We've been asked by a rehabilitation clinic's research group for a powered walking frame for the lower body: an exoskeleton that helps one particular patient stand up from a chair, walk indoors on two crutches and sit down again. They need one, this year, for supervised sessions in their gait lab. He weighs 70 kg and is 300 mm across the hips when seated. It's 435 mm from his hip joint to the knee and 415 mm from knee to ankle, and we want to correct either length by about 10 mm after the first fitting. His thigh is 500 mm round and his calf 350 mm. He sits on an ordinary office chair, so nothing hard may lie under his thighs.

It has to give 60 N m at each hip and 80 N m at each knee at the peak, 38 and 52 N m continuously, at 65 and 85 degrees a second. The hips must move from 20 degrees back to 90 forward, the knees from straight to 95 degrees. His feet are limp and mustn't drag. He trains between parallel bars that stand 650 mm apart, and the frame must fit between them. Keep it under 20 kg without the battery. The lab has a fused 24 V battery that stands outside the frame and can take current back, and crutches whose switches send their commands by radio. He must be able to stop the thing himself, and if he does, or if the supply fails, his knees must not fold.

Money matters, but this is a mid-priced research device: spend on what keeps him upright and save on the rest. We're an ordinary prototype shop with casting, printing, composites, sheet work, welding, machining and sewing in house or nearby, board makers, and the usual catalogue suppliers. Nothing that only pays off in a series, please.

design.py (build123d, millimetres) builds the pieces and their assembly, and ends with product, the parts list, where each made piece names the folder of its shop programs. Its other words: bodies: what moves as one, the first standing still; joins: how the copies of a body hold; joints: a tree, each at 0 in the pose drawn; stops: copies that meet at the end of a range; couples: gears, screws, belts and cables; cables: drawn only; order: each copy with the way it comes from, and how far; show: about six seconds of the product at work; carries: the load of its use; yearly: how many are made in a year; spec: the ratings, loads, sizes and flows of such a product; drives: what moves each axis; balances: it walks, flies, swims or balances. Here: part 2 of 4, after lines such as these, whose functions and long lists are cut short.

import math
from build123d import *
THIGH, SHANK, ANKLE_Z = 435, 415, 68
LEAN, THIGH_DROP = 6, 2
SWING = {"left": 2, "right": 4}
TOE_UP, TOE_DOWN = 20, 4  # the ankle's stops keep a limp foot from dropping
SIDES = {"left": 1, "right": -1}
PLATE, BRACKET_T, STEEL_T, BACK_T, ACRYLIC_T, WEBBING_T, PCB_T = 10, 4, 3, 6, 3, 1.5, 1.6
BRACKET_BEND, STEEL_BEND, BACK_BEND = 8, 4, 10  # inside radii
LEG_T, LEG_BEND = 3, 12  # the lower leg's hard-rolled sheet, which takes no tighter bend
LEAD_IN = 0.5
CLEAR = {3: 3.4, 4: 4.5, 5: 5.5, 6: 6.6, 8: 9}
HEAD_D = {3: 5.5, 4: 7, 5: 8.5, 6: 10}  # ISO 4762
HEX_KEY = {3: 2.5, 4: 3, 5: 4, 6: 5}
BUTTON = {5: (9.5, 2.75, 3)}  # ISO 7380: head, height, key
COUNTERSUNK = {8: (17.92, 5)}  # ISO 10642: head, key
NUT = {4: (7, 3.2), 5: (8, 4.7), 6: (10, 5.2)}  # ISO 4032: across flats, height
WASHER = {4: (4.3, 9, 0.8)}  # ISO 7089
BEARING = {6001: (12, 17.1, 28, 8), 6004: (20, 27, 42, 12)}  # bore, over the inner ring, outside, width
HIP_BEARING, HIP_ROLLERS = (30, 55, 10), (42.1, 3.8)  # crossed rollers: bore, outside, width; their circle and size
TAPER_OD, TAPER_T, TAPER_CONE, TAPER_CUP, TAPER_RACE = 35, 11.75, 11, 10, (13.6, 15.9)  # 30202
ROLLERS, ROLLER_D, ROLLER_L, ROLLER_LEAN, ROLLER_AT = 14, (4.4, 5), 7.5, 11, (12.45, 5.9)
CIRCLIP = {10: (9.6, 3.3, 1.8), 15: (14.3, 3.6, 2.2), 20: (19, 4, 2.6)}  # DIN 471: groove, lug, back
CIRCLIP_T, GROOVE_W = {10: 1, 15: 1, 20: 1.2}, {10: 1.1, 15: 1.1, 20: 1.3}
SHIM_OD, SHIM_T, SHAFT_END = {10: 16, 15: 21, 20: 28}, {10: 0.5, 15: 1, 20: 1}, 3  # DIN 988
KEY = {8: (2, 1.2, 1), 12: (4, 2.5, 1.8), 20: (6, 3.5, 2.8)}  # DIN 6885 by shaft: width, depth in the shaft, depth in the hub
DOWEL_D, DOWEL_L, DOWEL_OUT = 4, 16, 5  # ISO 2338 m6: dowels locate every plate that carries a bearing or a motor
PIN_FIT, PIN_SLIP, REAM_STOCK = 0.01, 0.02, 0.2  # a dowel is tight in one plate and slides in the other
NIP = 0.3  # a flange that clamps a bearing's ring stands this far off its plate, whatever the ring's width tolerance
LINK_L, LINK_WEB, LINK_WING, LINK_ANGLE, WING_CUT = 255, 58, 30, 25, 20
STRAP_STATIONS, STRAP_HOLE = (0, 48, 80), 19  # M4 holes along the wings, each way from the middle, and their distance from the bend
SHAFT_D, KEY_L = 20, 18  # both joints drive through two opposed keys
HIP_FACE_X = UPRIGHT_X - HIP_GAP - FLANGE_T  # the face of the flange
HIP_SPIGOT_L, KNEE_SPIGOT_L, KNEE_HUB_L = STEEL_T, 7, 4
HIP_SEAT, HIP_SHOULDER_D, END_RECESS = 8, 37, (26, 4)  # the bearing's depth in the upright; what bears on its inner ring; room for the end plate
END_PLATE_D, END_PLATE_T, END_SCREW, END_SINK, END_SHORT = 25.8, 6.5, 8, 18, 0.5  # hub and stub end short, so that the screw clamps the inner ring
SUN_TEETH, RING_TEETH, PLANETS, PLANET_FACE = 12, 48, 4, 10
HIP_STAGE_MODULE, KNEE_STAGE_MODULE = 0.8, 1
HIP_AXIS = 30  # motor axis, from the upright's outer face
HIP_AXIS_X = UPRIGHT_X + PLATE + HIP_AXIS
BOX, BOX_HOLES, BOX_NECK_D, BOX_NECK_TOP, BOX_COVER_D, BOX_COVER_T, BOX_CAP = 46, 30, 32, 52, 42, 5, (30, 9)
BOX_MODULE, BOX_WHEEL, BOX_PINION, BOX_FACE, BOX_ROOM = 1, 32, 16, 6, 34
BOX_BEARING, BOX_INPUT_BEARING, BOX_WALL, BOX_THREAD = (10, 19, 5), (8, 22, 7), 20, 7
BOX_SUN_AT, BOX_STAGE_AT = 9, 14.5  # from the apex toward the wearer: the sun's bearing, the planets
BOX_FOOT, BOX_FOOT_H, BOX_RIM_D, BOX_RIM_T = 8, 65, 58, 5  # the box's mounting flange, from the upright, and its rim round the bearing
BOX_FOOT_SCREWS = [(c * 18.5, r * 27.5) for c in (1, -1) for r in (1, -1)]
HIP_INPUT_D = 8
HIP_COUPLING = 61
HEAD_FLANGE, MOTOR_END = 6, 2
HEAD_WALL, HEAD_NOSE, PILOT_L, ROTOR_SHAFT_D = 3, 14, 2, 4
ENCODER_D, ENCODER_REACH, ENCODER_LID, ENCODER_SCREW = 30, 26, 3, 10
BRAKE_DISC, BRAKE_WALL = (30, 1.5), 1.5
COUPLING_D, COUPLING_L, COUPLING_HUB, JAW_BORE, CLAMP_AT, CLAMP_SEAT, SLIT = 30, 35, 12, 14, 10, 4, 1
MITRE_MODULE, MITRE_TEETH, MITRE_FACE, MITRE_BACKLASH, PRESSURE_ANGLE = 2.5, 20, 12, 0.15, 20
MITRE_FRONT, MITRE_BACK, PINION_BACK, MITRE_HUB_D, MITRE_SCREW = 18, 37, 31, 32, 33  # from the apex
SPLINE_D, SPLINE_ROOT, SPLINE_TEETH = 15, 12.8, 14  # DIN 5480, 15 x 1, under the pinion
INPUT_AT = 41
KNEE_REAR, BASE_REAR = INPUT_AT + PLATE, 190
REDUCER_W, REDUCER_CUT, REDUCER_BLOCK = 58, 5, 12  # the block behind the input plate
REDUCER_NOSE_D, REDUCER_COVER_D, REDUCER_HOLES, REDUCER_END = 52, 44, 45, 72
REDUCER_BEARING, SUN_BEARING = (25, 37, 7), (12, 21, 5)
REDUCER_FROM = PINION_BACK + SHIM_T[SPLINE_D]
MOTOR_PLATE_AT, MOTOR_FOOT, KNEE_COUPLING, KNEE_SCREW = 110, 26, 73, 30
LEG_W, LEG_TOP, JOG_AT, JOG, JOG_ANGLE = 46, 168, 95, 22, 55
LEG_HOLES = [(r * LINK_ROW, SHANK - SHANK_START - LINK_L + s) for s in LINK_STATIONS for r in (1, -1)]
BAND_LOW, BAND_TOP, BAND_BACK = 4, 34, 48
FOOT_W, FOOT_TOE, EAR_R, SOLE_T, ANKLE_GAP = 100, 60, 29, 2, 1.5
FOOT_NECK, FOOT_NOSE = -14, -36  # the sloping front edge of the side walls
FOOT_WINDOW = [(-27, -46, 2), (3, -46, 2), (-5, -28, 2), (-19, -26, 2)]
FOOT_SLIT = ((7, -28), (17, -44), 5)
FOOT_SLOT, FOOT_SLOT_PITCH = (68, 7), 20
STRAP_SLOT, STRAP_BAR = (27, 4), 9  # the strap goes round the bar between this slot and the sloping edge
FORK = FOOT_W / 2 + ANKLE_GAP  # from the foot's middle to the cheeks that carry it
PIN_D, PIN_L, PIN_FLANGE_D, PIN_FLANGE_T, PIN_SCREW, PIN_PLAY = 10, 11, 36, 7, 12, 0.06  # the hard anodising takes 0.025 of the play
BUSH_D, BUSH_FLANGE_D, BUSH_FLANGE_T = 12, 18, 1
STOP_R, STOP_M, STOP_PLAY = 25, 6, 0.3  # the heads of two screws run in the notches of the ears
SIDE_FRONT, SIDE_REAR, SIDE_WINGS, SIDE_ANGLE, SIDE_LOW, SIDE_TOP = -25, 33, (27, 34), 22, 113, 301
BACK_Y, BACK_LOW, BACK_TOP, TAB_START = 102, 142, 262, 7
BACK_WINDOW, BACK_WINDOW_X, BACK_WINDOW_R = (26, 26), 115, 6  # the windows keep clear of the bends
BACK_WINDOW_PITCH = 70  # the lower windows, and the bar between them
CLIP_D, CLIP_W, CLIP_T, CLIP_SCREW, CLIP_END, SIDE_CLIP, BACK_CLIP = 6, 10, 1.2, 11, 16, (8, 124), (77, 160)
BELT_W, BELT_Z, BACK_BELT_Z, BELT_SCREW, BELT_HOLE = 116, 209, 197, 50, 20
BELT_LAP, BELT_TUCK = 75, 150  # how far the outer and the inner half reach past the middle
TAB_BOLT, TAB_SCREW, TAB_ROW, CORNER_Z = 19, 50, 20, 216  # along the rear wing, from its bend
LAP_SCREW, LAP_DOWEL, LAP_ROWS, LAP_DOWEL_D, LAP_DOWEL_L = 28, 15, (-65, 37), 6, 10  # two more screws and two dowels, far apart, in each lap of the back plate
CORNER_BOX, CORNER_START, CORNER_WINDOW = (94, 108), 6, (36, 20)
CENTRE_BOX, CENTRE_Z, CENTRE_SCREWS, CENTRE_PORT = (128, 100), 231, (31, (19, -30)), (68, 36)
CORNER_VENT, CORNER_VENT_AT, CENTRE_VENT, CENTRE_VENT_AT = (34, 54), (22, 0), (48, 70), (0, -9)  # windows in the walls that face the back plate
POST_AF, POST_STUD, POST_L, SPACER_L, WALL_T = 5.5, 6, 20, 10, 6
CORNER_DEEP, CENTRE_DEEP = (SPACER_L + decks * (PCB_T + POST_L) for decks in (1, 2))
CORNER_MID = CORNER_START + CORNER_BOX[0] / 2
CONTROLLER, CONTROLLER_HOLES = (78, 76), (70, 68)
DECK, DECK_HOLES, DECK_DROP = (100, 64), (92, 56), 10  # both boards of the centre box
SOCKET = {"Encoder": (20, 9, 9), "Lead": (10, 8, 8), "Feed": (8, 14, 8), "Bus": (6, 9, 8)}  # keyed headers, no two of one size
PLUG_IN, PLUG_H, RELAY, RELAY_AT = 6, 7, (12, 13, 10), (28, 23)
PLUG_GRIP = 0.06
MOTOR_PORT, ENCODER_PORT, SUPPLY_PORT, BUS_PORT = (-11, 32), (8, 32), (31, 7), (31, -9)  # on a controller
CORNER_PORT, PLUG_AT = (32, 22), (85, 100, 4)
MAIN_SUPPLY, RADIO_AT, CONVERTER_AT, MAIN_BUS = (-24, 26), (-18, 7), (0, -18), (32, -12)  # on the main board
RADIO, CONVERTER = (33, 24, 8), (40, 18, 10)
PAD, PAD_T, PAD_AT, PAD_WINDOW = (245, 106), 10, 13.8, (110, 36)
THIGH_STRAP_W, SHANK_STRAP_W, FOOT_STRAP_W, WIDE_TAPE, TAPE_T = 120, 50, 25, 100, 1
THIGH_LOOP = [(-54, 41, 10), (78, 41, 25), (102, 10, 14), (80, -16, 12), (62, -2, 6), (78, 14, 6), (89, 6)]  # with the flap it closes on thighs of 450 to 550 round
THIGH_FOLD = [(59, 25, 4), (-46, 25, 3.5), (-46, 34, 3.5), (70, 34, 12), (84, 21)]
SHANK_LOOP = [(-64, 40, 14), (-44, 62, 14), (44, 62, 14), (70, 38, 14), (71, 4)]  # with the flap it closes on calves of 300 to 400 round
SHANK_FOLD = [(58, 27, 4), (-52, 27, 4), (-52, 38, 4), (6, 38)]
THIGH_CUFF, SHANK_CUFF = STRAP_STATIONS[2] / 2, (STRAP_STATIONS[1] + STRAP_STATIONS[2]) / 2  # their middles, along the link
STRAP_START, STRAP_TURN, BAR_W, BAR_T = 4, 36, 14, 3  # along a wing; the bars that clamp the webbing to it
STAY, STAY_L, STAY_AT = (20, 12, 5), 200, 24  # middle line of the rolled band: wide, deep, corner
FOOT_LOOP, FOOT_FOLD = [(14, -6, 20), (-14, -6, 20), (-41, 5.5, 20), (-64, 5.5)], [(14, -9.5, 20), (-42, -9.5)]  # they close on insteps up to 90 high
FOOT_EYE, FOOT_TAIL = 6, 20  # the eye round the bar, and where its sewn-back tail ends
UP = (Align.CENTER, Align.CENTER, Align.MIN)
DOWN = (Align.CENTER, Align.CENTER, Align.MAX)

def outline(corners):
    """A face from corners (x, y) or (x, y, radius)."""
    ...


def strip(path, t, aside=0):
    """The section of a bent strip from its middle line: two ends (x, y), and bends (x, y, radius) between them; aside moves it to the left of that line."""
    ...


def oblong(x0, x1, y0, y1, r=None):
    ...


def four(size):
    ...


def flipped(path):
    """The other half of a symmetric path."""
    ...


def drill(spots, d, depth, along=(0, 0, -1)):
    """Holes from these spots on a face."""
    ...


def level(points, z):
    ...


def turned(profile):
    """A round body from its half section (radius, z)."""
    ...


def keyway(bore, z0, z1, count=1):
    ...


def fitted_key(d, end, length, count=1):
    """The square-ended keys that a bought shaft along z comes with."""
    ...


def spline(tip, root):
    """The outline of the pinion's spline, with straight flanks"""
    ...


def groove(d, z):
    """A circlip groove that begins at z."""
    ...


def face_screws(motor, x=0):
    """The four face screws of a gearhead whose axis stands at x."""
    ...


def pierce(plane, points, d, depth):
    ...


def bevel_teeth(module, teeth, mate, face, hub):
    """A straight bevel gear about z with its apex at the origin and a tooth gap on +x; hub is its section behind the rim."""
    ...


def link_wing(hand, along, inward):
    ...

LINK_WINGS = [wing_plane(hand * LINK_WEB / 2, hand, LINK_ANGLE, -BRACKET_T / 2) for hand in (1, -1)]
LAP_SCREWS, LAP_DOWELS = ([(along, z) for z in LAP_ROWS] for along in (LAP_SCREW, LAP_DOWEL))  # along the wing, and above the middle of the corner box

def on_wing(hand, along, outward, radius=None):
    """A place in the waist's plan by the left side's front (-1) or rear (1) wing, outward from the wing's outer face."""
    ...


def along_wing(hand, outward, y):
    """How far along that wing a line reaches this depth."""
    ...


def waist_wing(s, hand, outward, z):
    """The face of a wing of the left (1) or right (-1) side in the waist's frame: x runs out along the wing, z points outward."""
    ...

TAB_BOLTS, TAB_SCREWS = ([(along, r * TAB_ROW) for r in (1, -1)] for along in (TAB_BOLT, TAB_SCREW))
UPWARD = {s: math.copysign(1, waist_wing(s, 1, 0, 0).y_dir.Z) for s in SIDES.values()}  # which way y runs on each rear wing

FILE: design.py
def on_lap(s, points):
    return [(along, UPWARD[s] * z) for along, z in points]


CENTRE_BOLTS = [(s * CENTRE_SCREWS[0], z) for s in (1, -1) for z in CENTRE_SCREWS[1]]


def make_back_plate():
    """In the waist's frame; its ends are folded forward onto the rear wings.

    It alone ties the hips: 60 N m between them twists it by 5 degrees, with 80 MPa in its faces and 135 at the windows.
    """
    middle = BACK_T / 2
    end = [on_wing(1, along_wing(1, middle, BACK_Y + middle), middle, BACK_BEND + middle), on_wing(1, TAB_START, middle)]
    with BuildPart() as plate:
        extrude(Plane.XY.offset(BACK_LOW) * strip(flipped(end) + end, BACK_T), BACK_TOP - BACK_LOW)
        with BuildSketch(Plane.XZ.offset(-BACK_Y - BACK_T)):
            with Locations((0, (BACK_LOW + BACK_TOP) / 2)), GridLocations(2 * BACK_WINDOW_X, BACK_WINDOW_PITCH, 2, 2):
                RectangleRounded(*BACK_WINDOW, BACK_WINDOW_R)
        extrude(amount=BACK_T, mode=Mode.SUBTRACT)
        drill([(x, BACK_Y, CENTRE_Z + z) for x, z in CENTRE_BOLTS], CLEAR[4], BACK_T, (0, 1, 0))
        drill([(BACK_CLIP[0], BACK_Y, BACK_CLIP[1])], 4, BACK_T, (0, 1, 0))
        for s in (1, -1):
            pierce(waist_wing(s, 1, BACK_T, CORNER_Z), TAB_BOLTS + on_lap(s, LAP_SCREWS), CLEAR[5], BACK_T)
            pierce(waist_wing(s, 1, BACK_T, CORNER_Z), on_lap(s, LAP_DOWELS), LAP_DOWEL_D - PIN_FIT, BACK_T)
            pierce(waist_wing(s, 1, BACK_T, CORNER_Z), TAB_SCREWS, 4, BACK_T)
    return plate.part


def make_lower_leg_left():
    """About the middle of the ankle axis: a cranked plate outside, and a band round the heel to the inner ear."""
    r, half, low, top = LEG_BEND + LEG_T / 2, LEG_W / 2, FORK + LEG_T / 2, FORK + JOG + LEG_T / 2
    crank = [(low, 0), (low, JOG_AT - JOG / math.tan(math.radians(JOG_ANGLE)), r), (top, JOG_AT, r), (top, LEG_TOP)]
    with BuildPart() as leg:
        extrude(Plane.XZ * strip(crank, LEG_T), half, both=True)
        fillet(leg.edges().filter_by(Axis.X).group_by(Axis.Z)[-1], 5)
        extrude(Plane.XY.offset(BAND_LOW) * strip([(low, 0), (low, BAND_BACK, r), (-low, BAND_BACK, r), (-low, 0)], LEG_T), BAND_TOP - BAND_LOW)
        extrude(Plane.YZ.offset(FORK) * outline([(-half, -half, half), (half, -half, half), (half, 0), (-half, 0)]), LEG_T)
        extrude(Plane.YZ.offset(-FORK - LEG_T) * outline([(-half, -half, half), (half, -half, half), (half, BAND_TOP), (-half, BAND_TOP, half)]), LEG_T)
        for s in (1, -1):
            drill([(s * FORK, 0, 0)], PIN_D, LEG_T, (s, 0, 0))
            drill([(s * FORK, k * PIN_SCREW, 0) for k in (1, -1)], 5, LEG_T, (s, 0, 0))
            drill([(s * FORK, 0, STOP_R)], CLEAR[STOP_M], LEG_T, (s, 0, 0))
        drill([(FORK + JOG, y, z) for y, z in LEG_HOLES], CLEAR[6], LEG_T, (1, 0, 0))
    return leg.part


def make_lower_leg_right():
    with BuildPart() as leg:
        add(make_lower_leg_left())
        mirror(about=Plane.YZ, mode=Mode.REPLACE)
    return leg.part


FOOT_FLOOR = SOLE_T - ANKLE_Z
FOOT_MID = (EAR_R - FOOT_TOE) / 2
FOOT_SLOPE = math.atan2(FOOT_NECK - FOOT_NOSE, FOOT_TOE - EAR_R)
FOOT_EDGE = (-(EAR_R + FOOT_TOE) / 2, (FOOT_NECK + FOOT_NOSE) / 2)  # the middle of the sloping edge


def make_stirrup():
    """About the middle of the ankle axis. The notch in each ear ends the swing against the head of a stop screw."""
    r, x, z = STEEL_BEND + STEEL_T / 2, (FOOT_W - STEEL_T) / 2, FOOT_FLOOR + STEEL_T / 2
    wall = [(EAR_R, FOOT_FLOOR), (EAR_R, EAR_R, EAR_R), (-EAR_R, EAR_R, EAR_R), (-EAR_R, FOOT_NECK, 6), (-FOOT_TOE, FOOT_NOSE, 6), (-FOOT_TOE, FOOT_FLOOR)]
    with BuildPart() as stirrup:
        extrude(Plane.XZ * strip([(-x, EAR_R + 1), (-x, z, r), (x, z, r), (x, EAR_R + 1)], STEEL_T), FOOT_TOE + 1, both=True)
        with BuildSketch(Plane.YZ):
            add(outline(wall))
            add(outline(FOOT_WINDOW), mode=Mode.SUBTRACT)
            SlotArc(Edge.make_line(*FOOT_SLIT[:2]), FOOT_SLIT[2], mode=Mode.SUBTRACT)
            play = math.degrees(STOP_PLAY / STOP_R)
            SlotArc(Edge.make_circle(STOP_R, start_angle=90 - TOE_DOWN + play, end_angle=90 + TOE_UP - play), HEAD_D[STOP_M] + 2 * STOP_PLAY, mode=Mode.SUBTRACT)
            with Locations(Pos(*FOOT_EDGE) * Rot(0, 0, math.degrees(FOOT_SLOPE)) * Pos(0, -STRAP_BAR - STRAP_SLOT[1] / 2)):
                RectangleRounded(*STRAP_SLOT, 1, mode=Mode.SUBTRACT)
            Circle(BUSH_D / 2, mode=Mode.SUBTRACT)  # H7 for the bush
        extrude(amount=FOOT_W, both=True, mode=Mode.INTERSECT)
        with BuildSketch(Plane.XY.offset(FOOT_FLOOR)):
            with Locations((0, FOOT_MID)), GridLocations(0, FOOT_SLOT_PITCH, 1, 4):
                SlotOverall(*FOOT_SLOT)
        extrude(amount=STEEL_T, mode=Mode.SUBTRACT)
    return stirrup.part


# ======================================================================== pads and straps
def make_sole():
    with BuildPart() as sole:
        with BuildSketch():
            RectangleRounded(FOOT_W - 2 * (STEEL_T + STEEL_BEND), EAR_R + FOOT_TOE, 8)
        extrude(amount=SOLE_T)
    return sole.part


def make_shank_pad():
    with BuildPart() as pad:
        with BuildSketch() as flat:
            Rectangle(*PAD)
            chamfer(flat.vertices(), WING_CUT - 4)
            fillet(flat.vertices(), 10)
            RectangleRounded(*PAD_WINDOW, 6, mode=Mode.SUBTRACT)
        extrude(amount=PAD_T)
    return pad.part


ON_WING = -(BRACKET_T + WEBBING_T) / 2  # the middle of a strap that lies on a wing
THIGH_SCREWS = [x - THIGH_CUFF for x in STRAP_STATIONS]
SHANK_SCREWS = [x - SHANK_CUFF for x in STRAP_STATIONS[1:]]
CUFF = {name: (hand, [link_wing(hand, STRAP_START, ON_WING), (*link_wing(hand, STRAP_TURN, ON_WING), 3.5), *loop])
        for name, hand, loop in (("Thigh strap", -1, THIGH_LOOP), ("Thigh flap", 1, THIGH_FOLD), ("Shank strap", -1, SHANK_LOOP), ("Shank flap", 1, SHANK_FOLD))}


def cuff_half(name, width, screws):
    """In a link's frame: clamped to one wing, it goes round that wing's edge."""
    hand, path = CUFF[name]
    with BuildPart() as strap:
        extrude(Plane.YZ * strip(path, WEBBING_T), width / 2, both=True)
        pierce(LINK_WINGS[hand < 0].offset(WEBBING_T), [(x, STRAP_HOLE) for x in screws], CLEAR[4], WEBBING_T)
    return strap.part


THIGH_HOLES = sorted({e * x for x in THIGH_SCREWS for e in (1, -1)})  # for a left and a right leg


def make_thigh_strap():
    return cuff_half("Thigh strap", THIGH_STRAP_W, THIGH_HOLES)


def make_thigh_flap():
    return cuff_half("Thigh flap", THIGH_STRAP_W, THIGH_HOLES)


def make_shank_strap():
    return cuff_half("Shank strap", SHANK_STRAP_W, SHANK_SCREWS)


def make_shank_flap():
    return cuff_half("Shank flap", SHANK_STRAP_W, SHANK_SCREWS)


def make_tape(plane, path, legs, width, hand=-1, start=0.5):
    """Hook or loop tape on the left (1) or right (-1) face of a strap, from part way along one of its last legs to its end."""
    a, b = path[-legs - 1], path[-legs]
    with BuildPart() as tape:
        extrude(plane * strip([(a[0] + start * (b[0] - a[0]), a[1] + start * (b[1] - a[1])), *path[-legs:]], TAPE_T, hand * (WEBBING_T + TAPE_T) / 2), width / 2, both=True)
    return tape.part


def clamp_bar(length, screws, m):
    with BuildPart() as bar:
        with BuildSketch():
            RectangleRounded(length, BAR_W, 3)
            with Locations([(x, 0) for x in screws]):
                Circle(CLEAR[m] / 2, mode=Mode.SUBTRACT)
        extrude(amount=BAR_T)
    return bar.part


def make_thigh_bar():
    return clamp_bar(THIGH_STRAP_W - 8, THIGH_SCREWS, 4)


def make_shank_bar():
    return clamp_bar(SHANK_STRAP_W, SHANK_SCREWS, 4)


def make_belt_bar():
    return clamp_bar(BELT_W, (-BELT_SCREW, BELT_SCREW), 5)


def rolled_band(grow, length):
    w, h, r = STAY[0] / 2 + grow, STAY[1] / 2 + grow, STAY[2] + grow
    half = [(0.5, h), (w, h, r), (w, -h, r)]
    with BuildPart() as band:
        extrude(Plane.YZ * strip(half + flipped(half), WEBBING_T), length / 2, both=True)
    return band.part


def make_strap_stay():
    """Keeps the two straps of a shank apart."""
    return rolled_band(0, STAY_L)


def make_stay_sleeve():
    return rolled_band(WEBBING_T, SHANK_STRAP_W)


def foot_path(loop):
    """z = 0 lies on the sloping edges of the stirrup's walls: a tail that is sewn to the strap above it, the eye round the bar, and the free length."""
    r, wall, top, low = 1.5 * WEBBING_T, (FOOT_W - STEEL_T) / 2, WEBBING_T / 2 + 0.25, -STRAP_BAR - WEBBING_T / 2 - 0.25
    inner, outer = wall - FOOT_EYE / 2, wall + FOOT_EYE / 2
    rise = (top - loop[0][1]) / (inner - loop[0][0])
    under = lambda x: (x, top - rise * (inner - x) - (WEBBING_T + 0.1) * math.hypot(1, rise))
    return [under(FOOT_TAIL), (*under(inner), r), (inner, low, r), (outer, low, r), (outer, top, r), (inner, top, 4), *loop]


FOOT_STRAP, FOOT_FLAP = foot_path(FOOT_LOOP), foot_path(FOOT_FOLD)


def foot_half(path):
    with BuildPart() as strap:
        extrude(Plane.XZ * strip(path, WEBBING_T), FOOT_STRAP_W / 2, both=True)
    return strap.part


def make_foot_strap():
    return foot_half(FOOT_STRAP)


def make_foot_flap():
    return foot_half(FOOT_FLAP)


BELT_Y = on_wing(-1, SIDE_WINGS[0], 0)[1] - 2 * WEBBING_T
OUTER_BELT_Y = BELT_Y - WEBBING_T - 2 * TAPE_T
BELT_HOLES = [(BELT_HOLE, r * BELT_SCREW) for r in (1, -1)]
BELT_TAPE = (BELT_LAP + BELT_TUCK, WIDE_TAPE)


def front_belt(s, y, reach):
    """In the waist's frame: one half of the belt, which closes on the other by hook and loop tape."""
    middle = WEBBING_T / 2
    path = [on_wing(-1, BELT_HOLE - BAR_W / 2, middle), on_wing(-1, along_wing(-1, middle, y), middle, 3), (-reach, y)]
    with BuildPart() as belt:
        extrude(Plane.XY.offset(BELT_Z) * strip(path if s > 0 else flipped(path), WEBBING_T), BELT_W / 2, both=True)
        pierce(waist_wing(s, -1, WEBBING_T, BELT_Z), BELT_HOLES, CLEAR[5], WEBBING_T)
    return belt.part


def make_inner_belt():
    return front_belt(1, BELT_Y, BELT_TUCK)


def make_outer_belt():
    return front_belt(-1, OUTER_BELT_Y, BELT_LAP)


def make_belt_tape():
    with BuildPart() as tape:
        Box(*BELT_TAPE, TAPE_T, align=UP)
    return tape.part


BACK_BELT = [on_wing(1, SIDE_WINGS[1] + 8, -BRACKET_T - WEBBING_T / 2, 12), on_wing(1, 6, -BRACKET_T - WEBBING_T / 2)]


def make_back_belt():
    with BuildPart() as belt:
        extrude(Plane.XY.offset(BACK_BELT_Z) * strip(flipped(BACK_BELT) + BACK_BELT, WEBBING_T), BELT_W / 2, both=True)
        for s in (1, -1):
            pierce(waist_wing(s, 1, -BRACKET_T, CORNER_Z), TAB_BOLTS, CLEAR[5], WEBBING_T)
    return belt.part


# ======================================================================== clear boxes
CONTROLLER_POSTS = four(CONTROLLER_HOLES)
DECK_POSTS = [(x, y - DECK_DROP) for x, y in four(DECK_HOLES)]


def panel(size, holes=(), window=None, window_at=(0, 0), t=ACRYLIC_T):
    """An acrylic panel about its middle; holes: (places, diameter)."""
    with BuildPart() as piece:
        with BuildSketch():
            Rectangle(*size)
            for places, d in holes:
                with Locations(places):
                    Circle(d / 2, mode=Mode.SUBTRACT)
            if window:
                with Locations(window_at):
                    RectangleRounded(*window, 6, mode=Mode.SUBTRACT)
        extrude(amount=t)
    return piece.part


def make_corner_box_wall():
    """The heads of the frame's bolts stand free in it."""
    own = lambda places: [(x - CORNER_MID, y) for x, y in places]
    return panel(CORNER_BOX, [(CONTROLLER_POSTS, 3), (own(TAB_SCREWS), CLEAR[4]), (own(TAB_BOLTS + [(LAP_SCREW, e * LAP_ROWS[1]) for e in (1, -1)]), 10.5)], CORNER_VENT, CORNER_VENT_AT, WALL_T)


def make_corner_box_lid():
    return panel(CORNER_BOX, [(CONTROLLER_POSTS, CLEAR[3])])


def make_corner_box_top():
    return panel((CORNER_BOX[0], CORNER_DEEP), window=CORNER_WINDOW)


def make_corner_box_end():
    return panel((CORNER_BOX[1] - 2 * ACRYLIC_T, CORNER_DEEP))


def make_corner_box_port():
    """The rear end, where supply and bus come in"""
    return panel((CORNER_BOX[1] - 2 * ACRYLIC_T, CORNER_DEEP), window=CORNER_PORT)


def make_centre_box_wall():
    return panel(CENTRE_BOX, [(DECK_POSTS, 3), (CENTRE_BOLTS, CLEAR[4])], CENTRE_VENT, CENTRE_VENT_AT, WALL_T)


def make_centre_box_lid():
    return panel(CENTRE_BOX, [(DECK_POSTS, CLEAR[3])])


def make_centre_box_top():
    return panel((CENTRE_BOX[0], CENTRE_DEEP))


def make_centre_box_end():
    return panel((CENTRE_BOX[1] - 2 * ACRYLIC_T, CENTRE_DEEP), window=CENTRE_PORT)  # cable port


# ======================================================================== boards
def bare_board(size, holes):
    with BuildSketch(mode=Mode.PRIVATE) as flat:
        Rectangle(*size)
        with Locations(four(holes)):
            Circle(1.6, mode=Mode.SUBTRACT)
    return flat.sketch


def parts(*blocks):
    """Components on a bought board: (place, size)."""
    for place, size in blocks:
        with Locations((*place, PCB_T)):
            Box(*size, align=UP)


def sockets(kind, *places):
    """Headers that open upward; a rib in each lets its plug go in one way only."""
    x, y, z = SOCKET[kind]
    parts(*((place, (x, y, z)) for place in places))
    with Locations([(*place, PCB_T + z) for place in places]):
        Box(x - 2, y - 2, PLUG_IN, align=DOWN, mode=Mode.SUBTRACT)
        with Locations((0, y / 2 - 1)):
            Box(1.5, 2, PLUG_IN, align=DOWN)


def make_plug(kind):
    x, y, _ = SOCKET[kind]
    with BuildPart() as plug:
        Box(x - 2 + PLUG_GRIP, y - 2 + PLUG_GRIP, PLUG_IN, align=DOWN)
        with Locations((0, y / 2 - 1)):
            Box(1.8, 2.4, PLUG_IN, align=DOWN, mode=Mode.SUBTRACT)
        Box(x - 1, y - 1, PLUG_H, align=UP)
    return plug.part


def make_power_board():
    with BuildPart() as board:
        extrude(bare_board(DECK, DECK_HOLES), PCB_T)
    return board.part


def both_ends(place):
    return [(place[0], e * place[1]) for e in (1, -1)]


CONTROLLER_SOCKETS = {"Lead": both_ends(MOTOR_PORT), "Encoder": both_ends(ENCODER_PORT), "Feed": [SUPPLY_PORT], "Bus": [BUS_PORT]}
MAIN_SOCKETS = {"Lead": [MAIN_SUPPLY], "Bus": [(-s * MAIN_BUS[0], MAIN_BUS[1]) for s in SIDES.values()]}


def make_motor_controller():
    """One channel at each end: headers for the motor and its encoder, and a relay that shorts the motor when the stop loop opens."""
    with BuildPart() as board:
        extrude(bare_board(CONTROLLER, CONTROLLER_HOLES), PCB_T)
        parts(((16, 0), (10, 10, 1.5)), ((-14, 0), (36, 40, 3)), *((place, RELAY) for place in both_ends(RELAY_AT)))
        parts(*[((-14 + 5.5 * k, 0), (1.5, 40, 14)) for k in range(-3, 4)])  # heat sink over the two bridges
        with Locations(level(both_ends((14, 16)), PCB_T)):
            Cylinder(5, 13, align=UP)  # bulk capacitors
        for kind, places in CONTROLLER_SOCKETS.items():
            sockets(kind, *places)
    return board.part


def make_main_board():
    with BuildPart() as board:
        extrude(bare_board(DECK, DECK_HOLES), PCB_T)
        parts(((22, 12), (14, 14, 1.2)), ((22, -2), (11, 4, 3.5)), ((22, 27), (26, 5, 8)), ((42, 12), (5, 16, 8)))
        for kind, places in MAIN_SOCKETS.items():
            sockets(kind, *places)
    return board.part


def module(size):
    with BuildPart() as piece:
        Box(size[0] - 4, size[1] - 2, 2.5, align=UP)  # pin rows
        with Locations((0, 0, 2.5)):
            Box(size[0], size[1], PCB_T, align=UP)
        Box(size[0] - 10, size[1] - 8, size[2], align=UP)
    return piece.part


def make_radio_modem():
    return module(RADIO)


def make_bus_converter():
    return module(CONVERTER)


def make_supply_plug():
    with BuildPart() as plug:
        Box(12, 8, 16, align=DOWN)
        with Locations((0, 4, -8)):
            Box(4, 3, 10)  # latch
    return plug.part


# ======================================================================== bought drive parts
def motor_stations(m):
    """From the mounting face back: the ends of head, ring and can."""
    return -m["head_l"], -m["head_l"] - m["ring"], -m["head_l"] - m["ring"] - m["can_l"]


def make_gearhead_nose(m):
    """Mounting flange and output bearing. The shaft points to +z from the mounting face."""
    r, bore, pilot = m["head_d"] / 2, m["shaft_d"] / 2 + 0.02, m["pilot"] / 2 - 0.02
    with BuildPart() as nose:
        turned([(bore, PILOT_L), (pilot, PILOT_L), (pilot, 0), (r, 0), (r, -HEAD_FLANGE), (r - 1, -HEAD_FLANGE), (r - 1, -HEAD_NOSE), (bore, -HEAD_NOSE)])
        drill(level(face_screws(m), 0), m["screw"], 8)
    return nose.part


def make_gearhead(m):
    """The ring gear is its case."""
    head, r = motor_stations(m)[0], m["head_d"] / 2
    with BuildPart() as case:
        turned([(r - 1, -HEAD_FLANGE), (r, -HEAD_FLANGE), (r, head), (r - HEAD_WALL, head), (r - HEAD_WALL, -HEAD_NOSE), (r - 1, -HEAD_NOSE)])
    return case.part


def make_planet_set(m):
    """Output shaft and the stages of sun, three planets and carrier, drawn at their pitch circles as one"""
    room, pitch = m["head_d"] / 2 - HEAD_WALL - 0.3, (m["head_l"] - HEAD_NOSE - 1) / m["stages"]
    sun = ROTOR_SHAFT_D / 2 + 1
    with BuildPart() as gears:
        with Locations((0, 0, m["shaft_l"])):
            Cylinder(m["shaft_d"] / 2, m["shaft_l"] + HEAD_NOSE + 0.1, align=DOWN)
        fitted_key(m["shaft_d"], m["shaft_l"], COUPLING_HUB)
        for k in range(m["stages"]):
            top = -HEAD_NOSE - 0.1 - k * pitch
            with Locations((0, 0, top)):
                Cylinder(room - 1, pitch / 3, align=DOWN)
                with PolarLocations((room + sun) / 2, 3):
                    Cylinder((room - sun) / 2 - 0.1, pitch - 1, align=DOWN)
                if k < m["stages"] - 1:
                    Cylinder(sun - 0.1, pitch, align=DOWN)
    return gears.part


def make_motor_ring(m):
    """The motor's front flange, with its bearing."""
    head, ring, _ = motor_stations(m)
    with BuildPart() as piece:
        turned([(ROTOR_SHAFT_D / 2 + 0.02, head), (m["head_d"] / 2, head), (m["can_d"] / 2, ring), (ROTOR_SHAFT_D / 2 + 0.02, ring)])
    return piece.part


def make_motor_can(m):
    """Can and brush end: the winding turns inside the can."""
    _, front, rear = motor_stations(m)
    r, bore, end = m["can_d"] / 2, ROTOR_SHAFT_D / 2 + 0.02, rear + MOTOR_END
    with BuildPart() as can:
        turned([(r, front), (r, end), (bore, end), (bore, rear + 6), (r - 3, rear + 6), (r - 3, front)])
        with Locations([(s * (r - 3), 0, rear + 11) for s in (1, -1)]):
            Box(2 * r - 16.2, 5, 5)  # brushes
        Cylinder(r, -2 * rear, mode=Mode.INTERSECT)
    return can.part


def make_motor_end(m):
    """The plate between can and encoder."""
    rear = motor_stations(m)[2]
    with BuildPart() as plate:
        turned(oblong(ROTOR_SHAFT_D / 2 + 0.02, m["can_d"] / 2, rear, rear + MOTOR_END))
    return plate.part


def make_motor_rotor(m):
    """Shaft, first sun, winding, commutator, code wheel and, where there is a brake, its disc."""
    head, front, rear = motor_stations(m)
    r, shaft, sun, wheel = m["can_d"] / 2 - 3.5, ROTOR_SHAFT_D / 2, ROTOR_SHAFT_D / 2 + 0.9, rear - m["brake_l"] - m["encoder_l"] / 2
    with BuildPart() as rotor:
        turned([(0, head + 6), (sun, head + 6), (sun, head + 0.1), (shaft, head + 0.1), (shaft, front - 2), (r, front - 2), (r, rear + 16), (5, rear + 16), (5, rear + 6.1), (shaft, rear + 6.1),
                (shaft, wheel + 1), (11, wheel + 1), (11, wheel), (0, wheel)])
        if m["brake_l"]:
            with Locations((0, 0, rear - BRAKE_WALL - 0.1)):
                Cylinder(BRAKE_DISC[0] / 2, BRAKE_DISC[1], align=DOWN)
    return rotor.part


def make_motor_brake(m):
    """Friction plate, armature, springs and coil, drawn as one and released"""
    rear, r, bore = motor_stations(m)[2], m["can_d"] / 2, ROTOR_SHAFT_D / 2 + 0.5
    with BuildPart() as brake:
        turned([(bore, rear), (r, rear), (r, rear - m["brake_l"] + 1), (r - 1, rear - m["brake_l"]), (bore, rear - m["brake_l"])])
        drill([(0, 0, rear - BRAKE_WALL)], BRAKE_DISC[0] + 1, BRAKE_DISC[1] + 0.2)
    return brake.part


def motor_tail(m):
    """The back of the encoder."""
    return motor_stations(m)[2] - m["brake_l"] - m["encoder_l"]

def make_encoder(m):
    """Its ribbon leaves at +x. Its lid has a seam, two sunk screws and a plug over the shaft."""
    tail, r = motor_tail(m), ENCODER_D / 2
    shape = lambda less: outline([(less - r, less - r, r - less), (ENCODER_REACH - less, less - r, 2), (ENCODER_REACH - less, r - less, 2), (less - r, r - less, r - less)])
    with BuildPart() as case:
        extrude(Plane.XY.offset(tail) * shape(0), m["encoder_l"])
        chamfer(case.edges().group_by(Axis.Z)[0], 1)
        extrude(Plane.XY.offset(tail + ENCODER_LID) * (shape(0) - shape(0.4)), 0.5, mode=Mode.SUBTRACT)
        drill([(0, 0, tail + m["encoder_l"])], ENCODER_D - 5, m["encoder_l"] - ENCODER_LID)
        drill([(0, 0, tail)], 8, 0.5, (0, 0, 1))
        with Locations([(0, e * ENCODER_SCREW, tail) for e in (1, -1)]):
            Cylinder(2.5, 1.5, align=UP, mode=Mode.SUBTRACT)
            Cylinder(1.9, 1.5, align=UP)
    return case.part


def jaws(turn, z, height, count, span):
    """Sectors of the coupling's middle."""
    for k in range(count):
        section = Plane.XZ.rotated((0, 0, turn + k * 360 / count - span / 2)) * outline(oblong(JAW_BORE / 2, COUPLING_D / 2, z, z + height))
        revolve(section, Axis.Z, span)


def make_coupling_hub(bore):
    """A clamp hub with its back on z = 0; the keyway is at +x, the slit at -x."""
    with BuildPart() as hub:
        Cylinder(COUPLING_D / 2, COUPLING_HUB, align=UP)
        jaws(45, COUPLING_HUB, COUPLING_L - 2 * COUPLING_HUB - 1, 2, 45)
        drill([(0, 0, COUPLING_HUB)], bore, COUPLING_HUB)
        keyway(bore, 0, COUPLING_HUB)
        Box(COUPLING_D, SLIT, COUPLING_HUB, align=(Align.MAX, Align.CENTER, Align.MIN), mode=Mode.SUBTRACT)
        spot = (-CLAMP_AT, CLAMP_SEAT, COUPLING_HUB / 2)
        drill([spot], 6, COUPLING_D, (0, 1, 0))
        drill([spot], CLEAR[3], CLAMP_SEAT, (0, -1, 0))
        drill([spot], 3, COUPLING_D, (0, -1, 0))
    return hub.part


def make_coupling_spider():
    with BuildPart() as spider:
        turned(oblong(JAW_BORE / 2 - 0.8, JAW_BORE / 2, 0, COUPLING_L - 2 * COUPLING_HUB))
        jaws(0, 0, COUPLING_L - 2 * COUPLING_HUB, 4, 45)
    return spider.part


def mitre(hub, end, bore):
    bevel_teeth(MITRE_MODULE, MITRE_TEETH, MITRE_TEETH, MITRE_FACE, lambda back, front: [(hub / 2, back), (hub / 2, end), (bore / 2, end), (bore / 2, MITRE_FRONT), (SHAFT_D / 2 + 4, MITRE_FRONT)])


def make_knee_gear():
    """A stock mitre gear, ordered with its hub turned down and its bore, keyways and set screw hole finished."""
    with BuildPart() as gear:
        mitre(MITRE_HUB_D, MITRE_BACK, SHAFT_D)
        keyway(SHAFT_D, 0, MITRE_BACK, 2)
        drill([(0, 0, MITRE_SCREW)], 5, MITRE_HUB_D, (0, 1, 0))
    return gear.part


def make_knee_pinion():
    """Its mate, ordered with a short hub and a splined bore."""
    with BuildPart() as gear:
        mitre(SHIM_OD[SPLINE_D] + 3, PINION_BACK, SPLINE_ROOT - 1)
        extrude(spline(SPLINE_D, SPLINE_ROOT + 0.2), PINION_BACK, mode=Mode.SUBTRACT)
    return gear.part


def planets(module, z, pins):
    """Four planets from z, drawn at their pitch circles, on pins (from, to)"""
    with PolarLocations(module * (SUN_TEETH + RING_TEETH) / 4, PLANETS, 45):
        with Locations((0, 0, z)):
            Cylinder(module * (RING_TEETH - SUN_TEETH) / 4 - 0.1, PLANET_FACE, align=UP)
        with Locations((0, 0, pins[0])):
            Cylinder(3.5 * module, pins[1] - pins[0], align=UP)


def carrier_plate(module, z, t, hub):
    """A plate with one arm for each planet."""
    with BuildSketch(Plane.XY.offset(z), mode=Mode.PRIVATE) as arms:
        Circle(hub / 2)
        for turn in (45, -45):
            SlotCenterToCenter(module * (SUN_TEETH + RING_TEETH) / 2, 11 * module, rotation=turn)
    extrude(arms.sketch, t)


REDUCER_CONE, REDUCER_STAGE = REDUCER_FROM + TAPER_T, KNEE_REAR + 0.3  # where the front bearing ends and the planets begin
REDUCER_TAIL = REDUCER_END - 1 - REDUCER_BEARING[2]


def make_knee_reducer_case():
    """z counts from the apex of the mitre gears. The nose centres it in the input plate; the ring gear lies in the block."""
    nose, ring = REDUCER_NOSE_D / 2 - 0.01, KNEE_STAGE_MODULE * RING_TEETH / 2
    with BuildPart() as case:
        with BuildSketch(Plane.XY.offset(KNEE_REAR)) as block:
            Rectangle(REDUCER_W, REDUCER_W)
            chamfer(block.vertices(), REDUCER_CUT)
        extrude(amount=REDUCER_BLOCK)
        turned([(0, REDUCER_FROM), (TAPER_OD / 2 + 3, REDUCER_FROM), (TAPER_OD / 2 + 3, INPUT_AT - 3.5), (nose, INPUT_AT), (nose, KNEE_REAR), (REDUCER_COVER_D / 2, KNEE_REAR),
                (REDUCER_COVER_D / 2, REDUCER_END), (0, REDUCER_END)])
        for d, z0, z1 in ((TAPER_OD, REDUCER_FROM, REDUCER_CONE), (28, REDUCER_CONE, KNEE_REAR), (REDUCER_NOSE_D - 5, REDUCER_CONE + 1.5, KNEE_REAR), (2 * ring, KNEE_REAR, REDUCER_STAGE + PLANET_FACE + 0.2),
                          (REDUCER_COVER_D - 2, KNEE_REAR, KNEE_REAR + REDUCER_BLOCK - 0.5), (REDUCER_BEARING[1], KNEE_REAR, REDUCER_END - 1), (SUN_BEARING[0] + 0.6, KNEE_REAR, REDUCER_END)):
            drill([(0, 0, z0)], d, z1 - z0, (0, 0, 1))
        drill(level(four((REDUCER_HOLES, REDUCER_HOLES)), KNEE_REAR), 4, REDUCER_BLOCK, (0, 0, 1))
    return case.part


def make_knee_reducer_output():
    """The splined shaft and its carrier, with a bearing on each side of the planets."""
    tip, back = MITRE_FRONT - SHAFT_END + 0.5, REDUCER_STAGE + PLANET_FACE
    with BuildPart() as carrier:
        extrude(Plane.XY.offset(tip) * spline(SPLINE_D - 0.1, SPLINE_ROOT + 0.1), PINION_BACK - tip)
        turned([(0, PINION_BACK), (SPLINE_D / 2, PINION_BACK), (SPLINE_D / 2, REDUCER_CONE), (10, REDUCER_CONE), (10, KNEE_REAR - 4), (0, KNEE_REAR - 4)])
        groove(SPLINE_D, MITRE_FRONT - GROOVE_W[SPLINE_D])
        carrier_plate(KNEE_STAGE_MODULE, KNEE_REAR - 4.5, 4.5, REDUCER_BEARING[0])
        planets(KNEE_STAGE_MODULE, REDUCER_STAGE, (KNEE_REAR - 1, back + 0.5))
        collar, bore = REDUCER_BEARING[0] / 2, SUN_BEARING[0] / 2 + 0.5
        turned([(bore, back + 0.2), (collar + 5.5, back + 0.2), (collar + 5.5, REDUCER_TAIL - 0.5), (collar + 1.5, REDUCER_TAIL - 0.5), (collar + 1.5, REDUCER_TAIL), (collar, REDUCER_TAIL),
                (collar, REDUCER_END - 1.2), (SUN_BEARING[1] / 2, REDUCER_END - 1.2), (SUN_BEARING[1] / 2, REDUCER_TAIL + 1), (bore, REDUCER_TAIL + 1)])
    return carrier.part


def make_knee_reducer_input():
    """The sun, at its pitch circle, on the coupling's shaft"""
    sun, r, end = KNEE_STAGE_MODULE * SUN_TEETH / 2 - 0.1, SUN_BEARING[0] / 2, KNEE_COUPLING + COUPLING_HUB
    with BuildPart() as shaft:
        turned([(0, REDUCER_STAGE), (sun, REDUCER_STAGE), (sun, REDUCER_TAIL), (r, REDUCER_TAIL), (r, end), (0, end)])
        fitted_key(SUN_BEARING[0], end, COUPLING_HUB)
    return shaft.part


BOX_FRONT = HIP_AXIS - (HIP_BEARING[2] - HIP_SEAT)  # from the apex to the hip's bearing
BOX_TIP = HIP_AXIS_X - HIP_FACE_X + HIP_SPIGOT_L - END_RECESS[1] - END_SHORT
BOX_END, END_THREAD = BOX / 2 + BOX_COVER_T, 16
BOX_FOOT_TAPS = [(NIP - HIP_AXIS, y, z) for y, z in BOX_FOOT_SCREWS]


def make_bevel_box_case():
    """About the apex: the output points to -x, the input comes from +z.

    Its flange is the presser of the hip's bearing: the recess centres it on the outer ring, and its floor covers that ring's whole rim.
    """
    h, face, foot = BOX / 2, NIP - HIP_AXIS, BOX_FOOT - HIP_AXIS
    with BuildPart() as case:
        extrude(Plane.XZ * outline([(face, -BOX_FOOT_H / 2), (foot, -BOX_FOOT_H / 2), (foot, -h), (h - 3, -h), (h, 3 - h), (h, h - 3), (h - 3, h),
                                    (foot, h), (foot, BOX_FOOT_H / 2), (face, BOX_FOOT_H / 2)]), h, both=True)
        with Locations((face, 0, 0)):
            Cylinder(BOX_RIM_D / 2, BOX_RIM_T - NIP, rotation=(0, 90, 0), align=UP)
        drill(BOX_FOOT_TAPS, 4, BOX_FOOT - NIP, (1, 0, 0))
        Cylinder(BOX_COVER_D / 2 - 2, BOX_END, rotation=(0, 90, 0), align=UP)
        turned([(0, h), (BOX_COVER_D / 2 - 1, h), (BOX_COVER_D / 2 - 1, h + BOX_COVER_T), (BOX_NECK_D / 2 - 1, h + BOX_COVER_T), (BOX_NECK_D / 2 - 1, BOX_NECK_TOP), (0, BOX_NECK_TOP)])
        with Locations((0, 0, h + BOX_COVER_T)), PolarLocations(BOX_NECK_D / 2 + 1.5, 4, 45):
            Cylinder(2.2, 2.5, align=UP)  # the neck's screws
        for d, x0, x1 in ((HIP_BEARING[1], -HIP_AXIS, -BOX_FRONT), (HIP_ROLLERS[0] + 1.5, -HIP_AXIS, 1 - BOX_FRONT), (HIP_STAGE_MODULE * RING_TEETH, -HIP_AXIS, 0.3 - BOX_STAGE_AT),
                          (BOX_BEARING[1], -HIP_AXIS, BOX_WALL + BOX_BEARING[2]), (BOX_ROOM, -BOX_SUN_AT, BOX_WALL), (BOX_BEARING[0] + 0.6, 0, BOX_END)):
            drill([(x0, 0, 0)], d, x1 - x0, (1, 0, 0))
        drill([(0, 0, BOX_WALL)], 2 * BOX_SUN_AT, BOX_WALL)
        drill([(0, 0, BOX_NECK_TOP)], BOX_INPUT_BEARING[1], BOX_NECK_TOP - BOX_WALL)
        for s in (1, -1):
            drill([(x, s * h, z) for x, z in four((BOX_HOLES, BOX_HOLES))], 4, BOX_THREAD, (0, -s, 0))
    return case.part


def make_bevel_box_cap():
    """Covers the outer end of the wheel's shaft."""
    r, top = BOX_CAP[0] / 2, BOX_CAP[1]
    with BuildPart() as cap:
        turned([(r - 1.5, 0), (r, 0), (r, top - 1), (r - 1, top), (0, top), (0, top - 1.5), (r - 1.5, top - 1.5)])
    return cap.part


def make_bevel_box_wheel():
    """The wheel, and at -z the sun, which is drawn at its pitch circle"""
    r, sun, end = BOX_BEARING[0] / 2, HIP_STAGE_MODULE * SUN_TEETH / 2 - 0.1, -BOX_STAGE_AT - PLANET_FACE
    with BuildPart() as shaft:
        bevel_teeth(BOX_MODULE, BOX_WHEEL, BOX_PINION, BOX_FACE, lambda back, front: [
            (r + 1, back), (r + 1, BOX_WALL - 0.1), (r, BOX_WALL - 0.1), (r, BOX_END + 2), (0, BOX_END + 2), (0, end), (sun, end), (sun, 0.3 - BOX_STAGE_AT), (r, 0.3 - BOX_STAGE_AT),
            (r, 0.1 - BOX_SUN_AT), (r + 1, 0.1 - BOX_SUN_AT), (r + 1, front)])
    return shaft.part


def make_bevel_box_output():
    """The planets' carrier with its keyed stub; +z points to the wearer. It is clamped to the hip's bearing, and has none of its own."""
    back = BOX_STAGE_AT + PLANET_FACE + 0.2
    with BuildPart() as carrier:
        turned([(0, back), (HIP_SHOULDER_D / 2, back), (HIP_SHOULDER_D / 2, BOX_FRONT), (SHAFT_D / 2, BOX_FRONT), (SHAFT_D / 2, BOX_TIP - LEAD_IN), (SHAFT_D / 2 - LEAD_IN, BOX_TIP), (0, BOX_TIP)])
        planets(HIP_STAGE_MODULE, BOX_STAGE_AT, (BOX_STAGE_AT + 1, back + 1))
        fitted_key(SHAFT_D, BOX_TIP - 1, KEY_L, 2)
        drill([(0, 0, BOX_TIP)], END_SCREW, END_THREAD)
    return carrier.part


def make_bevel_box_input():
    r, top = HIP_INPUT_D / 2, HIP_COUPLING + COUPLING_HUB
    with BuildPart() as shaft:
        bevel_teeth(BOX_MODULE, BOX_PINION, BOX_WHEEL, BOX_FACE, lambda back, front: [(r + 2, back), (r + 2, BOX_WALL - 0.1), (r, BOX_WALL - 0.1), (r, top), (0, top), (0, front)])
        fitted_key(HIP_INPUT_D, top, COUPLING_HUB)
    return shaft.part


def make_hip_bearing_race(outer):
    """The row of crossed rollers is drawn as one ridge on the inner ring"""
    bore, outside, width = HIP_BEARING
    p, h, c = HIP_ROLLERS[0] / 2, HIP_ROLLERS[1] * 0.707, width / 2
    with BuildPart() as ring:
        if outer:
            turned([(p + 0.25, 0), (outside / 2 - 0.3, 0), (outside / 2, 0.3), (outside / 2, width - 0.3), (outside / 2 - 0.3, width), (p + 0.25, width), (p + 0.25, c + h), (p + 0.25 + h, c), (p + 0.25, c - h)])
        else:
            turned([(bore / 2, 0.5), (bore / 2 + 0.5, 0), (p - 0.25, 0), (p - 0.25, c - h), (p, c - h), (p + h, c), (p, c + h), (p - 0.25, c + h), (p - 0.25, width), (bore / 2 + 0.5, width), (bore / 2, width - 0.5)])
    return ring.part


def make_unit_bearing(bore, outside, width):
    with BuildPart() as bearing:
        turned(oblong(bore / 2 + 0.02, outside / 2, 0, width))
    return bearing.part


# ======================================================================== standard parts
def hexagon(af, z, depth, mode):
    with BuildSketch(Plane.XY.offset(z), mode=Mode.PRIVATE) as flat:
        RegularPolygon(af / 2, 6, major_radius=False)
    extrude(flat.sketch, depth, mode=mode)


def make_screw(m, length):
    r, c = HEAD_D[m] / 2, m / 10
    with BuildPart() as screw:
        turned([(0, -length), (m / 2 - c, -length), (m / 2, c - length), (m / 2, 0), (r, 0), (r, m - c), (r - c, m), (0, m)])
        hexagon(HEX_KEY[m], m, -0.55 * m, Mode.SUBTRACT)
    return screw.part


def make_button_screw(m, length):
    (d, h, key), c = BUTTON[m], m / 10
    with BuildPart() as screw:
        turned([(0, -length), (m / 2 - c, -length), (m / 2, c - length), (m / 2, 0), (d / 2, 0), (d / 2, 0.15 * h), (0.42 * d, 0.62 * h, 0.4 * d), (0.21 * d, h), (0, h)])
        hexagon(key, h, -0.6 * h, Mode.SUBTRACT)
    return screw.part


def make_countersunk_screw(m, length):
    (d, key), c = COUNTERSUNK[m], m / 10
    with BuildPart() as screw:
        turned([(0, -length), (m / 2 - c, -length), (m / 2, c - length), (m / 2, (m - d) / 2), (d / 2, 0), (0, 0)])
        hexagon(key, 0, -0.44 * m, Mode.SUBTRACT)
    return screw.part


def make_dowel(d, length):
    c = d / 10
    with BuildPart() as pin:
        turned([(0, 0), (d / 2 - c, 0), (d / 2, c), (d / 2, length - c), (d / 2 - c, length), (0, length)])
    return pin.part


def make_set_screw(m, length):
    with BuildPart() as screw:
        turned([(0, -length), (m / 2 - 0.6, -length), (m / 2, 0.6 - length), (m / 2, 0), (0, 0)])
        hexagon(m / 2, 0, -2.3, Mode.SUBTRACT)
    return screw.part


def make_nut(m):
    af, h = NUT[m]
    with BuildPart() as nut:
        turned([(m / 2, 0), (af / 2, 0), (0.58 * af, 0.12 * h), (0.58 * af, 0.88 * h), (af / 2, h), (m / 2, h)])
        hexagon(af, 0, h, Mode.INTERSECT)
    return nut.part


def make_ring(bore, outside, t):
    """A washer or a shim."""
    with BuildPart() as ring:
        turned(oblong(bore / 2, outside / 2, 0, t))
    return ring.part


def make_shim(bore):
    return make_ring(bore + 0.06, SHIM_OD[bore], SHIM_T[bore])


def make_inner_ring(size):
    bore, over, _, width = BEARING[size]
    return make_ring(bore, over, width)


def make_outer_ring(size):
    """With balls and shields, which stand back from its faces."""
    _, over, outside, width = BEARING[size]
    a, b, r = over / 2 + 0.3, outside / 2 - 2, outside / 2
    with BuildPart() as ring:
        turned([(a, 0.3), (b, 0.3), (b, 0), (r, 0), (r, width), (b, width), (b, width - 0.3), (a, width - 0.3)])
    return ring.part


def make_taper_cup():
    """Its back is at z = 0."""
    with BuildPart() as cup:
        turned([(TAPER_RACE[0], 0), (TAPER_OD / 2, 0), (TAPER_OD / 2, TAPER_CUP), (TAPER_RACE[1], TAPER_CUP)])
    return cup.part


def make_taper_cone():
    """With its rollers, which lie between two ribs; without the cage"""
    bore, low, high = SPLINE_D / 2, TAPER_T - 0.87 * TAPER_CONE, TAPER_T - 0.19 * TAPER_CONE
    with BuildPart() as cone:
        turned([(bore, TAPER_T - TAPER_CONE), (10.1, TAPER_T - TAPER_CONE), (10.1, low), (9.6, low), (10.8, high), (12.4, high), (12.4, TAPER_T), (bore, TAPER_T)])
        with Locations(*(Rot(0, 0, 360 * k / ROLLERS) * Pos(ROLLER_AT[0], 0, ROLLER_AT[1]) * Rot(0, ROLLER_LEAN, 0) for k in range(ROLLERS))):
            Cone(ROLLER_D[0] / 2, ROLLER_D[1] / 2, ROLLER_L)
    return cone.part


def make_circlip(d):
    floor, lug, back = CIRCLIP[d]
    with BuildPart() as ring:
        with BuildSketch():
            with Locations((0, 0.2 * back)):
                Circle(floor / 2 + 0.8 * back)
            Rectangle(10, floor / 2 + lug, align=(Align.CENTER, Align.MAX))
            Circle(floor / 2 + lug, mode=Mode.INTERSECT)
            Circle(floor / 2, mode=Mode.SUBTRACT)
            Rectangle(3, d, align=(Align.CENTER, Align.MAX), mode=Mode.SUBTRACT)
            with Locations([(s * 3.2, -floor / 2 - 0.3 * lug) for s in (1, -1)]):
                Circle(0.8, mode=Mode.SUBTRACT)  # for the pliers
        extrude(amount=CIRCLIP_T[d])
    return ring.part


def make_square_key(width, length):
    with BuildPart() as key:
        Box(length, width, width, align=UP)
    return key.part


def make_cable_clip():
    """A P-clip, closed: the cable runs along y, and the screw is at +x."""
    r = CLIP_D / 2 + CLIP_T
    with BuildPart() as clip:
        with BuildSketch(Plane.XZ):
            Rectangle(CLIP_END, 2 * CLIP_T, align=(Align.MIN, Align.MIN))
            with Locations((0, r)):
                Circle(r)
                Circle(CLIP_D / 2, mode=Mode.SUBTRACT)
        extrude(amount=CLIP_W / 2, both=True)
        drill([(CLIP_SCREW, 0, r)], 4.4, r)
    return clip.part


def make_ankle_bush():
    """Sold 0.1 over size for its H7 hole, and drawn as pressed in"""
    with BuildPart() as bush:
        turned([(PIN_D / 2, -STEEL_T), (BUSH_D / 2, -STEEL_T), (BUSH_D / 2, 0), (BUSH_FLANGE_D / 2, 0), (BUSH_FLANGE_D / 2, BUSH_FLANGE_T), (PIN_D / 2, BUSH_FLANGE_T)])
    return bush.part


def make_standoff(length):
    with BuildPart() as post:
        hexagon(POST_AF, 0, length, Mode.ADD)
        Cylinder(1.5, POST_STUD, align=DOWN)
        drill([(0, 0, length)], 3, POST_STUD + 1)
    return post.part


# ======================================================================== where everything sits, in the order of assembly
X, Y, Z = Vector(1, 0, 0), Vector(0, 1, 0), Vector(0, 0, 1)
HIP_Z = ANKLE_Z + SHANK * math.cos(math.radians(SWING["left"])) + THIGH * math.sin(math.radians(THIGH_DROP))
WAIST = Pos(0, 0, HIP_Z) * Rot(LEAN, 0, 0)
THIGHS = Pos(0, 0, HIP_Z) * Rot(THIGH_DROP, 0, 0)
KNEES = THIGHS * Pos(0, -THIGH, 0)
SHANKS = {side: KNEES * Rot(-THIGH_DROP - SWING[side], 0, 0) for side in SIDES}
HIP_UNITS = {side: WAIST * Rot(0, 0, 90 - 90 * s) for side, s in SIDES.items()}  # in these, +x points away from the wearer
KNEE_UNITS = {side: KNEES * Rot(0, 90 - 90 * s, 0) for side, s in SIDES.items()}
FLIP = Rot(180, 0, 0)

PLACES, BODIES, JOINS, ORDER, JOINTS, COUPLES, DRIVES, STOPS = {}, {"waist": []}, [], [], [], [], [], []


def at(frame, origin, z=Z, x=None):
    return frame * Plane(origin=origin, x_dir=x, z_dir=z).location


def point(frame, *p):
    return [round(v, 3) for v in (frame * Pos(*p)).position]


def way(frame, direction):
    return [round(v, 6) for v in (frame * Pos(direction)).position - frame.position]


def fit(piece, body, *places):
    """Gives copies of a piece their places and their body, and returns their names."""
    known = PLACES.setdefault(piece, [])
    names = [f"{piece}-{len(known) + k + 1}" for k in range(len(places))]
    known += places
    BODIES.setdefault(body, []).extend(names)
    return names


def put(names, frame=None, direction=Z, travel=40):
    return {"put": names, "from": way(frame, direction), "travel": travel} if frame else {"put": names}


def wrap(names):
    """Webbing is laid on by hand, round the frame"""
    return {"put": names, "in_place": "wound"}


def group(name, steps):
    """Builds these steps aside."""
    ORDER.append({"group": name, "steps": steps})
    return ["@" + name]


def join(kind, firsts, seconds):
    JOINS.extend([a, b, kind] for a in firsts for b in seconds)


def stack(piece, body, frame, spots, head=Z, travel=30):
    """Screws, nuts, washers or posts that come from the side their tops face."""
    return put(fit(piece, body, *(at(frame, p, head) for p in spots)), frame, head, travel)


def bearing(size, place, outer_body, inner_body):
    return fit(f"Bearing {size} outer ring", outer_body, place) + fit(f"Bearing {size} inner ring", inner_body, place)


def dowels(size, body, frame, spots, along, tight_in, travel=25):
    """Pins that begin at these spots and are pressed that way into a plate."""
    pins = fit(f"Dowel {size[0]}x{size[1]}", body, *(at(frame, p, along) for p in spots))
    join("press", pins, tight_in)
    return put(pins, frame, -Vector(along), travel)


def edge_dowels(body, frame, spots, along, plate):
    return dowels((DOWEL_D, DOWEL_L), body, frame, [Vector(p) - Vector(along) * DOWEL_OUT for p in spots], along, plate, 15)


def meshing(wheel, toward_motor, teeth, mate, key):
    """The place of a pinion that meshes with the wheel at that place, with its key as near that way as its teeth allow."""
    a, b, gap = Vector(way(wheel, Z)), Vector(toward_motor), Vector(way(wheel, X))
    turn = math.degrees(math.atan2(b.cross(gap).dot(a), b.dot(gap)))
    gaps = [a.rotate(Axis((0, 0, 0), b), ((k + 0.5) * 360 - turn * mate) / teeth) for k in range(teeth)]
    return Plane(wheel.position, max(gaps, key=key.dot), b).location


def keys(body, shaft_place, middle, comes_from=None):
    """The steps that lay two opposed keys in the knee's shaft."""
    floor = SHAFT_D / 2 - KEY[SHAFT_D][1]
    return [put(fit("Key", body, at(shaft_place, (e * floor, 0, middle), e * X, Z)), shaft_place, comes_from or e * X, 25) for e in (1, -1)]


def taped(name, tape, body, place):
    """The steps that lay on one half of a cuff and the tape that is sewn to it."""
    strap, tape = fit(name, body, place), fit(tape, body, place)
    join("sew", tape, strap)
    return strap, [wrap(strap), wrap(tape)]


def clamped(bar, body, place, screws, m, length, locked=True):
    """The steps that squeeze webbing between a bar at that place and the tapped wing under it, with nuts that lock the screws."""
    steps = [put(fit(bar, body, place), place, Z, 8), stack(f"Screw M{m}x{length}", body, place, [(x, 0, BAR_T) for x in screws], Z, length + 2)]
    return steps + [stack(f"Nut M{m}", body, place, [(x, 0, -WEBBING_T - BRACKET_T) for x in screws], -Z, 6)] if locked else steps


def clip(body, place):
    """The steps that fix a cable clip by its screw at that place."""
    loop = place * Pos(-CLIP_SCREW, 0, 0)
    return loop, [put(fit("Cable clip", body, loop), loop, Z, 15), stack("Washer M4", body, place, [(0, 0, 2 * CLIP_T)], Z, 15),
                  stack("Screw M4x8", body, place, [(0, 0, 2 * CLIP_T + WASHER[4][2])], Z, 15)]


def coupling(body, line, start, shafts, bores):
    """A jaw coupling on the input line; returns it, and the steps that clamp it."""
    places = [line * Pos(0, 0, start), line * Pos(0, 0, start + COUPLING_L) * FLIP]
    hubs = [fit(f"Coupling hub {bore}", body, place)[0] for bore, place in zip(bores, places)]
    for hub, shaft in zip(hubs, shafts):
        join("clamp", [hub], shaft)
    clamps = [stack("Screw M3x12", body, place, [(-CLAMP_AT, CLAMP_SEAT, COUPLING_HUB / 2)], Y, 14) for place in places]
    return hubs + fit("Coupling spider", body, line * Pos(0, 0, start + COUPLING_HUB)), clamps
